A small fab cleans, etches and rinses 150 mm square silicon wafers by hand at a wet bench. It needs a wet-bench cassette: a rack that keeps the wafers upright and apart through every bath. The operator loads it from above with tweezers. A carrying bar, brought in from the front, lifts it from bath to bath.

The baths are hydrofluoric acid, sulphuric acid with peroxide, acid and ammonia peroxide cleans, and pure water, at 20 to 130 °C. Metal anywhere in the rack would contaminate the wafers.

The maker is a plastics machining firm with saws, routers, lathes, mills, hot-gas welding and bending benches. It buys stock shapes in most engineering plastics, fasteners, and moulded or printed parts from outside.

| Need | Target or limit |
|---|---|
| Wafers | 20, nominally 0.7 mm thick; single wafers 0.6 to 0.8 mm |
| Clear gap between wafers, even when leaning | at least 4 mm |
| Contact with wafer | outer 6 mm only |
| Hold on both side edges, 20 to 130 °C | at least 1 mm |
| Tank opening | 180 × 230 mm |
| Overall height | at most 300 mm |
| Liquid depth with rack standing in it | 190 mm; wafers covered, bar dry |
| Carrying bar | up to 25 mm across |
| Loaded mass | at most 2.5 kg |
| Lifting strength | three times loaded weight at 20 °C; a full load straight from a 130 °C bath |
| Hanging attitude | within 5° of level |
| Draining | no pocket closed from below |
| Volume | 100 a year |
| Cost to make | at most 500 USD |

# The design

**What the baths leave to choose from**

The chemistry settles the material before any shape exists.

| Material | Verdict |
|---|---|
| Polypropylene | too soft at 130 °C; attacked by hot sulphuric acid with peroxide |
| PEEK | attacked by concentrated sulphuric acid |
| PVDF | at risk in the ammonia clean |
| Quartz | etched by hydrofluoric acid |
| Moulded PFA | survives, but needs a tool |
| PTFE cut from stock | survives; no tool |

If a PFA mould costs 60,000 USD, spreading it over three years' 300 racks adds 200 USD each, 40% of the cost aim. I choose unfilled PTFE for every piece, screws included. It is soft, it creeps and it grows about 1.3% in 100 K, so those three facts drive the sizes.

**A frame, not a box**

Milling the body from one block, 159 × 202 × 158 mm, starts with 11 kg of PTFE and throws most of it away. Two slotted side walls, 10 mm thick, would add about 0.7 kg to a 2.2 kg loaded rack, breaking the 2.5 kg limit, and would block cross-flow.

So two end plates carry two toothed side rails and two grooved bottom rods. The rods take the weight and the rails keep the wafers upright. PTFE cannot be glued reliably, so the frame is screwed.

**Twenty wafers in 180 mm**

The pitch is 6.35 mm. Two 0.6 mm wafers leaning towards each other each stray 0.65 mm at the top, leaving 6.35 − 1.3 − 0.6 = 4.4 mm. A pitch of 4.76 mm would leave 2.9 mm. A pitch of 7.5 mm would make the rack 181 mm long.

Slots are 1.2 mm wide in both rails and rods. A 0.6 mm wafer can tilt about 3° in the rails on its way down, so its lower edge strays 4.9 mm at the rods. The next groove's mouth begins at 5.1 mm, so at the drawn sizes the wafer cannot enter the wrong one. A slot cut 0.05 mm too wide would let it stray 5.3 mm, and PTFE is hard to cut closer, so the rail teeth must grow from 13 to 15 mm tall, which brings that stray down to 4.5 mm.

**Keeping hold when the rack grows**

Facing slot roots are 151.5 mm apart, giving 1.5 mm of side play. At 130 °C they are 153.7 mm apart, while the wafer hardly grows. With slots 5 mm deep, a wafer pushed against one root still has 1.2 mm held at the other edge, after 0.2 mm for the rails' play in their seats. Slots 4 mm deep would leave 0.2 mm.

The teeth are gabled above, and the rib behind them slopes 20° towards the slots, to steer a descending corner in. The rod grooves are 2.5 mm deep with 2.5 mm mouths. These catch less, so the operator must lower the wafer plumb.

Each rod is 18 mm across, 13 mm at the groove roots. A full load puts 3.6 N on it: 3.6 × 139 / 8 = 63 N mm, or 0.3 MPa at mid-span.

**Lifting without blocking the wafers**

A fixed handle across the top would stand in the way of loading. Side handles need about 35 mm each side of rails that already span 172.5 mm, which is too wide for the tank. A closed eye needs the bar threaded endwise. Two open hooks above the plates, facing the same way, let the bar enter from the front and leave the top clear.

The nose tips stand 221 mm above the floor. A 25 mm bar passing under them has its underside at 196 mm, 6 mm above the liquid. The arms top out at 263 mm.

Loaded, the rack weighs 2.24 kg, so the triple load is 66 N, or 33 N a hook. With the bar at the nose end of the throat, the lever to the middle of the 18 × 10 mm stem is 41 mm. Bending gives 33 × 41 / 540 = 2.5 MPa, and tension adds 0.2. The foot is thinner, 9.5 mm. Where the heel's 12 mm inside radius runs out into it, the lever is 20 mm and bending gives 33 × 20 / 150 = 4.4 MPa. The peak there is an estimated 5.5 MPa, against a yield near 12. The screw hole nearer the stem leaves 3.4 mm of the foot's width, and bending gives 33 × 7 / 51 = 4.5 MPa, which the hole's notch effect about doubles, to an estimated 9 MPa. A 12 mm stem would peak at an estimated 8 MPa.

**Joints that survive creep**

PTFE screws relax, so in the frame they only clamp. Rod and rail ends sit 2 mm deep in seats in the plates, which carry the load if the screws slacken. A flat keys each rod with its drains downward. Each rail's screw lies off the middle of its end, so an inverted rail will not line up.

All screws are M6 × 1, engaged at least 12 mm. Frame screw heads sink into counterbores. Hook screws stand proud on the foot and carry the lift.

Each blind thread would trap acid. In rods and rails, a 3.5 mm hole drains the room behind the screw. In the plates, the hook screws' tap holes run on into the window.

**Cutting it all from stock**

| Piece | Count | Material | Process | What it asks of the shape |
|---|---|---|---|---|
| End plate, left and right | 1 each | PTFE | milled from sheet | one outline; only the hook holes make it handed |
| Side rail | 2 | PTFE | milled from strip | rounded bays, slots open to a small cutter |
| Bottom rod | 2 | PTFE | turned; flats and drains milled | ring grooves |
| Hook | 2 | PTFE | milled from the plates' sheet | one 10 mm thickness; foot drilled from below |
| Frame screw | 8 | PTFE | turned, slotted | coarse thread |
| Hook screw | 4 | PTFE | turned, slotted | same thread and head diameter |

At 100 racks a year nothing repays a tool. Only sheet, strip and rod are bought.

**Putting it together**

1. Seat rods and rails in the left plate, flats down and gables up; fit four frame screws.
2. Add the right plate and its four screws; tighten lightly, to 0.04 N m, on a flat table.
3. Screw on both hooks, facing the same way, with an offset screwdriver.
4. Try every slot with a dummy wafer.

**Check against the brief**

| Target | Verdict |
|---|---|
| 20 wafers, 0.6 to 0.8 mm | met; at least 0.4 mm of play in the slots |
| Gap of 4 mm | met at 20 °C, 4.4 mm; to be tested at 130 °C, where one wafer edge may sit in the flared slot mouth and the gap falls to about 4.1 mm |
| Contact in outer 6 mm | met; 5.1 mm when hot |
| Edge hold of 1 mm | met at the drawn sizes; 1.2 mm at 130 °C, with both rails at the outer end of their seat play; tolerances on rail spacing, slot depth and wafer width must together stay within 0.2 mm |
| Tank 180 × 230 mm | met; 159 × 202 mm |
| Height 300 mm | met; 263 mm |
| Wafers covered, bar dry | met; 14 mm of cover, bar 6 mm clear |
| Bar up to 25 mm | met; 48.5 mm between the nose and the screw head below it |
| Loaded mass 2.5 kg | met; 2.2 kg |
| Triple load at 20 °C | to be tested; 2.7 MPa worked out in the stem, 4.4 in the foot and estimated peaks of 5.5 at the heel and 9 at the foot's screw hole, against 12 |
| Full load from 130 °C | to be tested; a peak of about 3 MPa at the foot's screw hole, against an estimated 3.5 to 4 |
| Level within 5° | met at 20 °C: at the stem end of the throat the bar settles into the stem's radius, 10.3 mm off over 151 mm of hang, about 4°; about 1° at the nose end; to be tested on a hot, loaded rack, whose hooks bend back and add to the tilt; if all 3 mm of opening moved the bar back, it would reach 5°, so the hot tilt must be worked out first and the stem's face moved inward if it fails |
| No pocket closed from below | drains provided; carry-over in the thin gaps at seats and screws to be tested |
| 500 USD | not costed; stock material, no tooling and a shared plate outline serve it, but stock prices and machining times must be added up before release |

The open hooks are the main trade-off. Lifted from a hot bath, they may open by an estimated 3 mm, so the rack is lifted slowly and never left hanging hot. They are for straight lifting only. An operator will still let a hot rack drip, so the stem is 18 mm thick. At 12 mm the hooks would open by an estimated 7 mm, and the bar could settle 17.5 mm off over 152 mm of hang, about 7° off level. The 18 mm stem is (18 / 12)³ = 3.4 times as stiff, which leaves about 2 mm from the stem and 1 mm from the arm and foot, and its face keeps the bar 6 mm nearer the middle. The rack cannot be released for making until it has passed both lifts, the triple load at 20 °C and the full load from 130 °C. The screws need nipping up after the first hot baths. A wafer lowered askew can stand 2.5 mm high on a rod, and the operator has to see it. That stays open: the rail teeth must grow far taller than 15 mm to guide it, or the buyer must agree to a check by eye, which is not yet answered.

design.py (build123d, millimetres) builds the pieces and their assembly, and ends with product, the parts list, where each made piece names the folder of its shop programs. Its other words: bodies: what moves as one, the first standing still; order: each copy with the way it comes from, and how far; carries: the load of its use; yearly: how many are made in a year; spec: the ratings, loads, sizes and flows of such a product.

FILE: design.py
"""PTFE wet-bench cassette for 20 square wafers, with two lifting hooks."""
from math import radians, tan

from build123d import *


# Wafer slots, shared by rails and rods
WAFER, WAFER_PLAY = 150, 1.5  # side of the square, and room for PTFE to shrink in a cold rinse
SLOTS, PITCH = 20, 6.35
SLOT_W = 1.2  # so narrow that a wafer tilted in the rails cannot reach its neighbour's groove
MOUTH_ANGLE = 60
SPAN = 139  # between the plates
END_SLOT_X = (SLOTS - 1) * PITCH / 2
THICK = 10  # plates and hooks
EDGE = 0.5  # chamfer on handled edges and on ends that enter a seat

# Threads: ISO metric M6 x 1, engaged by two diameters and tightened to 0.04 N m
THREAD, THREAD_PITCH, CLEAR_D = 6, 1, 6.6
TAP_DRILL, TAP_DEPTH, DRILL_DEPTH = 5, 16, 20
THREAD_L = 14  # on the screws
DRAIN_D, DRAIN_X = 3.5, END_SLOT_X - PITCH  # from below into the room behind each frame screw
EDGE_DRILL_DEPTH = 47  # the hook screws' holes drain into the window

# End plates
PLATE_W, PLATE_H, PLATE_CLIP = 202, 158, 15
BASE_W, BASE_H, SHOULDER_Z = 178, 52, 74
RELIEF_W, RELIEF_H, RELIEF_R = 81, 5, 3.5
WINDOW_D, WINDOW_Z = 92, 76
CBORE_D, CBORE_DEPTH = 10, 4

# Seats in the plates carry the rails and rods and keep them from turning; the ends bear on their floors
SEAT_DEPTH, SEAT_R, SEAT_PLAY, TENON_L = 2, 2.5, 0.1, 2.5
BAR_L = SPAN + 2 * SEAT_DEPTH  # rails and rods

# Side rails
RAIL_H, RAIL_T = 30, 15.5
RAIL_Z, RAIL_DROP = 116, 0.5  # the rail's middle lies below its screws, so it fits one way only
BAY_DEPTH, BAY_R, BLOCK_L, TOOTH_H = 10.5, 2.5, 6.5, 13
RAIL_MOUTH, RAIL_SLOT_DEPTH = 3, 5  # keeps both wafer edges when the rack grows in a hot bath
RAMP_ANGLE, RIDGE = 20, 1  # the rib's top slopes to the slots, and each tooth is gabled to a ridge
RIDGE_Z = TOOTH_H / 2 + RAIL_SLOT_DEPTH * tan(radians(RAMP_ANGLE))
TOOTH_OUT = 9.5  # tooth tips from the screws' axis
RAIL_MIDDLE = TOOTH_OUT - RAIL_T / 2
RAIL_Y = (WAFER + WAFER_PLAY) / 2 - RAIL_SLOT_DEPTH + TOOTH_OUT
RAIL_DRAIN_Y = 1  # clear of the web

# Bottom rods
ROD_D, ROD_Y, ROD_Z = 18, 55.5, 19.5
ROD_MOUTH, ROD_SLOT_DEPTH = 2.5, 2.5
FLAT_Z, FLAT_PLAY = 7.5, 0.25  # a flat under the axis keys the rod in its seat, with its drains down

# Hooks: y from the middle of the plate, z from its top edge
HOOK_H, ARM_H = 105, 14
FOOT_H, TOE_Y, BACK_Y = 9.5, -45, 48
STEM_W = 18  # stiff when hot, and keeps the bar near the middle so that the rack hangs level
NOSE_Y, NOSE_Z, NOSE_W, NOSE_ANGLE, NOSE_R = -36, 63, 7, 28, 3
FRONT_CLIP, BACK_CLIP, CLIP_H = 10, 15, 14
THROAT_R, STEM_R, HEEL_R = 20, 20, 12
HOOK_SCREW_Y = (-26, 5)

# Slotted screws: head diameter, head height, shank length, slot depth
HOOK_SCREW = (9.4, 5, 22, 2)
FRAME_SCREW = (9.4, 3.9, 16, 1.5)
DRIVER_W = 1.5

RAIL_AXES = [(side * RAIL_Y, RAIL_Z) for side in (-1, 1)]
ROD_AXES = [(side * ROD_Y, ROD_Z) for side in (-1, 1)]
BAR_ENDS = [Plane((side * BAR_L / 2, 0, 0), z_dir=(side, 0, 0)) for side in (-1, 1)]


def flare_depth(mouth):
    """How deep the lead-in of a slot with this mouth reaches."""
    return (mouth - SLOT_W) / 2 / tan(radians(MOUTH_ANGLE / 2))


def slot_row(face, mouth, depth):
    """The Y-shaped sections of all wafer slots, cut down from y = face."""
    half = [(SLOT_W / 2, face - depth), (SLOT_W / 2, face - flare_depth(mouth)),
            (mouth / 2, face), (mouth / 2, face + depth)]
    with BuildSketch() as row:
        with GridLocations(PITCH, 0, SLOTS, 1):
            Polygon(*half, *[(-x, y) for x, y in reversed(half)], align=None)
    return row.sketch


def tapped_hole(drilled=DRILL_DEPTH):
    """The room of a thread and its drilled hole, down from z = 0."""
    down = (Align.CENTER, Align.CENTER, Align.MAX)
    with BuildPart() as hole:
        Cylinder(THREAD / 2, TAP_DEPTH, align=down)
        Cylinder(TAP_DRILL / 2, drilled, align=down)
    return hole.part


def drains(y):
    with BuildSketch() as pair:
        with Locations((-DRAIN_X, y), (DRAIN_X, y)):
            Circle(DRAIN_D / 2)
    return pair.sketch


def end_edges(bar):
    rims = bar.edges().group_by(Axis.X)
    return rims[0] + rims[-1]


def plate_outline():
    with BuildSketch() as outline:
        Polygon((0, RELIEF_H), (RELIEF_W / 2, RELIEF_H), (RELIEF_W / 2, 0), (BASE_W / 2, 0),
                (BASE_W / 2, BASE_H), (PLATE_W / 2, SHOULDER_Z), (PLATE_W / 2, PLATE_H - PLATE_CLIP),
                (PLATE_W / 2 - PLATE_CLIP, PLATE_H), (0, PLATE_H), align=None)
        fillet(outline.vertices().sort_by_distance((RELIEF_W / 2, RELIEF_H))[0], RELIEF_R)
        mirror(about=Plane.YZ)
    return outline.sketch


def plate_seats():
    with BuildSketch() as seats:
        with Locations((ROD_Y, ROD_Z)):
            Circle(ROD_D / 2)
        split(bisect_by=Plane.ZX.offset(ROD_Z - FLAT_Z))
        fillet(seats.vertices().group_by(Axis.Y)[0], SEAT_R)
        with Locations((RAIL_Y - RAIL_MIDDLE, RAIL_Z - RAIL_DROP)):
            RectangleRounded(RAIL_T, RAIL_H, SEAT_R)
        mirror(about=Plane.YZ)
    return seats.sketch


def end_plate(side):
    """A plate whose outer face looks along side * X; the hook's screws make it handed."""
    hole = tapped_hole(EDGE_DRILL_DEPTH)
    with BuildPart() as plate:
        with BuildSketch(Plane.YZ):
            add(plate_outline())
            with Locations((0, WINDOW_Z)):
                Circle(WINDOW_D / 2, mode=Mode.SUBTRACT)
        extrude(amount=THICK / 2, both=True)
        chamfer(plate.faces().filter_by(Axis.X).edges(), EDGE)
        with Locations(*[Plane((side * THICK / 2, y, z), z_dir=(side, 0, 0)) for y, z in ROD_AXES + RAIL_AXES]):
            CounterBoreHole(CLEAR_D / 2, CBORE_D / 2, CBORE_DEPTH)
        with BuildSketch(Plane.YZ.offset(-side * THICK / 2)):
            add(plate_seats())
        extrude(amount=SEAT_DEPTH, dir=(side, 0, 0), mode=Mode.SUBTRACT)
        with Locations(*[(0, y, PLATE_H) for y in HOOK_SCREW_Y]):
            add(hole, mode=Mode.SUBTRACT)
    return plate.part


def make_left_plate():
    return end_plate(-1)


def make_right_plate():
    return end_plate(1)


def rail_tenon():
    with BuildSketch() as tenon:
        RectangleRounded(RAIL_T - 2 * SEAT_PLAY, RAIL_H - 2 * SEAT_PLAY, SEAT_R)
    return tenon.sketch


def make_side_rail():
    """Along X on its screws' axis, teeth toward +Y."""
    hole, tips = tapped_hole(), Plane.XZ.offset(-TOOTH_OUT)
    with BuildPart() as rail:
        with Locations((0, RAIL_MIDDLE, -RAIL_DROP)):
            Box(BAR_L - 2 * TENON_L, RAIL_T, RAIL_H)
        chamfer(rail.edges().filter_by(Axis.X).group_by(Axis.Y)[0], EDGE)
        with BuildSketch(Plane.YZ):
            with Locations((RAIL_MIDDLE, -RAIL_DROP)):
                add(rail_tenon())
        extrude(amount=BAR_L / 2, both=True)
        chamfer(end_edges(rail), EDGE)
        for side, slope in ((1, RAMP_ANGLE), (-1, 0)):  # two bays leave a rib between the end blocks
            with BuildSketch(tips):
                with Locations((0, side * (TOOTH_H + RAIL_H) / 2)):
                    RectangleRounded(SPAN - 2 * BLOCK_L, RAIL_H, BAY_R)
            way = Vector(0, -1, tan(radians(slope))) * BAY_DEPTH
            extrude(amount=way.length, dir=way.normalized(), mode=Mode.SUBTRACT)
        extrude(slot_row(TOOTH_OUT, RAIL_MOUTH, RAIL_SLOT_DEPTH), RAIL_H / 2, both=True, mode=Mode.SUBTRACT)
        with BuildSketch(tips):  # lead-ins from above
            add(slot_row(RIDGE_Z, PITCH - RIDGE, TOOTH_H))
        extrude(amount=RAIL_SLOT_DEPTH, mode=Mode.SUBTRACT)
        with Locations(*BAR_ENDS):
            add(hole, mode=Mode.SUBTRACT)
        extrude(drains(RAIL_DRAIN_Y), -TOOTH_H / 2, mode=Mode.SUBTRACT)
    return rail.part


def make_bottom_rod():
    hole, on_axis = tapped_hole(), (Align.CENTER, Align.MIN)
    with BuildPart() as rod:
        with BuildSketch():
            Rectangle(BAR_L - 2 * TENON_L, ROD_D / 2, align=on_axis)
            Rectangle(BAR_L, ROD_D / 2 - SEAT_PLAY, align=on_axis)
            add(slot_row(ROD_D / 2, ROD_MOUTH, ROD_SLOT_DEPTH), mode=Mode.SUBTRACT)
        revolve(axis=Axis.X)
        chamfer(end_edges(rod), EDGE)
        with BuildSketch(Plane.XY.offset(FLAT_PLAY - FLAT_Z)):  # flats
            with GridLocations(BAR_L - TENON_L, 0, 2, 1):
                Rectangle(TENON_L, ROD_D)
        extrude(amount=-ROD_D / 2, mode=Mode.SUBTRACT)
        with Locations(*BAR_ENDS):
            add(hole, mode=Mode.SUBTRACT)
        extrude(drains(0), -ROD_D, mode=Mode.SUBTRACT)
    return rod.part


def hook_outline():
    stem_y, arm_z = BACK_Y - STEM_W, HOOK_H - ARM_H
    throat = (NOSE_Y + NOSE_W + (arm_z - NOSE_Z) * tan(radians(NOSE_ANGLE)), arm_z)
    rounds = {(NOSE_Y, NOSE_Z): NOSE_R, (NOSE_Y + NOSE_W, NOSE_Z): NOSE_R, throat: THROAT_R,
              (stem_y, arm_z): STEM_R, (stem_y, FOOT_H): HEEL_R}
    with BuildSketch() as outline:
        Polygon((TOE_Y, FOOT_H), (TOE_Y, 0), (BACK_Y, 0), (BACK_Y, HOOK_H - CLIP_H), (BACK_Y - BACK_CLIP, HOOK_H),
                (NOSE_Y + FRONT_CLIP, HOOK_H), (NOSE_Y, HOOK_H - CLIP_H), *rounds, align=None)
        for corner, radius in rounds.items():
            fillet(outline.vertices().sort_by_distance(corner)[0], radius)
    return outline.sketch


def make_hook():
    with BuildPart() as hook:
        with BuildSketch(Plane.YZ):
            add(hook_outline())
        extrude(amount=THICK / 2, both=True)
        chamfer(hook.faces().filter_by(Axis.X).edges(), EDGE)
        with Locations(*[(0, y, FOOT_H) for y in HOOK_SCREW_Y]):
            Hole(CLEAR_D / 2, FOOT_H)
    return hook.part


def slotted_screw(head_d, head_h, length, slot_depth):
    """The head stands on z = 0, the shank points to -Z."""
    with BuildPart() as screw:
        with BuildSketch(Plane.XZ):
            Rectangle(head_d / 2, head_h, align=Align.MIN)
            Rectangle(THREAD / 2, length, align=(Align.MIN, Align.MAX))
        revolve(axis=Axis.Z)
        rims = screw.edges().filter_by(GeomType.CIRCLE).sort_by(Axis.Z)
        chamfer([rims[0], rims[-1]], EDGE)
        with Locations((0, 0, head_h)):
            Box(head_d, DRIVER_W, 2 * slot_depth, mode=Mode.SUBTRACT)
    return screw.part


def make_hook_screw():
    return slotted_screw(*HOOK_SCREW)


def make_frame_screw():
    return slotted_screw(*FRAME_SCREW)


PLATE_X = (SPAN + THICK) / 2
HEAD_X = SPAN / 2 + THICK - CBORE_DEPTH

if __name__ == "__main__":
    rail, rod, hook = make_side_rail(), make_bottom_rod(), make_hook()
    frame_screw, hook_screw = make_frame_screw(), make_hook_screw()
    frame_places = [Location((side * HEAD_X, y, z), (0, side * 90, 0))
                    for side in (-1, 1) for y, z in ROD_AXES + RAIL_AXES]
    hook_places = [Location((side * PLATE_X, y, PLATE_H + FOOT_H), (0, 0, 90))
                   for side in (-1, 1) for y in HOOK_SCREW_Y]
    assembly = Compound(children=[
        Location((-PLATE_X, 0, 0)) * make_left_plate(),  # Left plate-1
        Location((PLATE_X, 0, 0)) * make_right_plate(),  # Right plate-1
        Location((0, -RAIL_Y, RAIL_Z)) * rail,  # Side rail-1
        Location((0, RAIL_Y, RAIL_Z), (0, 0, 180)) * rail,  # Side rail-2
        Location((0, -ROD_Y, ROD_Z)) * rod,  # Bottom rod-1
        Location((0, ROD_Y, ROD_Z)) * rod,  # Bottom rod-2
        Location((-PLATE_X, 0, PLATE_H)) * hook,  # Hook-1
        Location((PLATE_X, 0, PLATE_H)) * hook,  # Hook-2
        *[place * frame_screw for place in frame_places],  # Frame screw
        *[place * hook_screw for place in hook_places],  # Hook screw
    ])


def ptfe(folder, threads=(), male=False):
    return {"folder": folder, "material": "PTFE", "finish": "white plastic",
            "threads": [{"male": male, "d": THREAD, "pitch": THREAD_PITCH, "from": a, "to": b} for a, b in threads]}


def screw_thread(length):
    return [([0, 0, -length], [0, 0, THREAD_L - length])]


def copies(name, first, last):
    return [f"{name}-{n}" for n in range(first, last + 1)]


end_threads = [([side * BAR_L / 2, 0, 0], [side * (BAR_L / 2 - TAP_DEPTH), 0, 0]) for side in (-1, 1)]
edge_threads = [([0, y, PLATE_H], [0, y, PLATE_H - TAP_DEPTH]) for y in HOOK_SCREW_Y]
rails, rods, hooks = copies("Side rail", 1, 2), copies("Bottom rod", 1, 2), copies("Hook", 1, 2)

product = {
    "name": "PTFE square wafer cassette with hooks",
    "yearly": 100,
    "pieces": {
        "Left plate": ptfe("left_plate", edge_threads),
        "Right plate": ptfe("right_plate", edge_threads),
        "Side rail": ptfe("side_rail", end_threads),
        "Bottom rod": ptfe("bottom_rod", end_threads),
        "Hook": ptfe("hook"),
        "Frame screw": ptfe("frame_screw", screw_thread(FRAME_SCREW[2]), male=True),
        "Hook screw": ptfe("hook_screw", screw_thread(HOOK_SCREW[2]), male=True),
    },
    "bodies": {"frame": []},
    "order": [
        {"put": ["Left plate-1"]},
        {"put": rods + rails, "from": [1, 0, 0], "travel": 20},
        {"put": copies("Frame screw", 1, 4), "from": [-1, 0, 0], "travel": 25},
        {"put": ["Right plate-1"], "from": [1, 0, 0], "travel": 20},
        {"put": copies("Frame screw", 5, 8), "from": [1, 0, 0], "travel": 25},
        {"put": hooks, "from": [0, 0, 1], "travel": 20},
        {"put": copies("Hook screw", 1, 4), "from": [0, 0, 1], "travel": 25},  # with an offset screwdriver
    ],
    "carries": [{"on": rods, "newtons": 7.5}],  # a full load of silicon wafers, 0.7 thick
    "spec": {
        "size": [SPAN + 2 * THICK, PLATE_W, PLATE_H + HOOK_H],
        "grams": 1500,
        "wafer": WAFER, "wafer_shape": "square", "slots": SLOTS, "slot_pitch": PITCH, "slot_width": SLOT_W,
        "mates": [["Side rail-1", "wafer slots 150", [-END_SLOT_X, 0, RAIL_Z], [1, 0, 0]]],
        "wetted": ["Left plate-1", "Right plate-1", *rails, *rods, *hooks,
                   *copies("Frame screw", 1, 8), *copies("Hook screw", 1, 4)],
        "meets": ["HF", "H2SO4", "H2O2", "HCl", "NH4OH", "DI water"],
        "range_c": [20, 130],
        "celsius": [20, 130],
        # three times the loaded weight at room temperature; the rack then hangs on a bar, off the floor
        "loads": [{"on": name, "newtons": 33, "way": [0, 0, 1], "at": [side * PLATE_X, 0, PLATE_H + HOOK_H - ARM_H]}
                  for name, side in zip(hooks, (-1, 1))],
    },
}
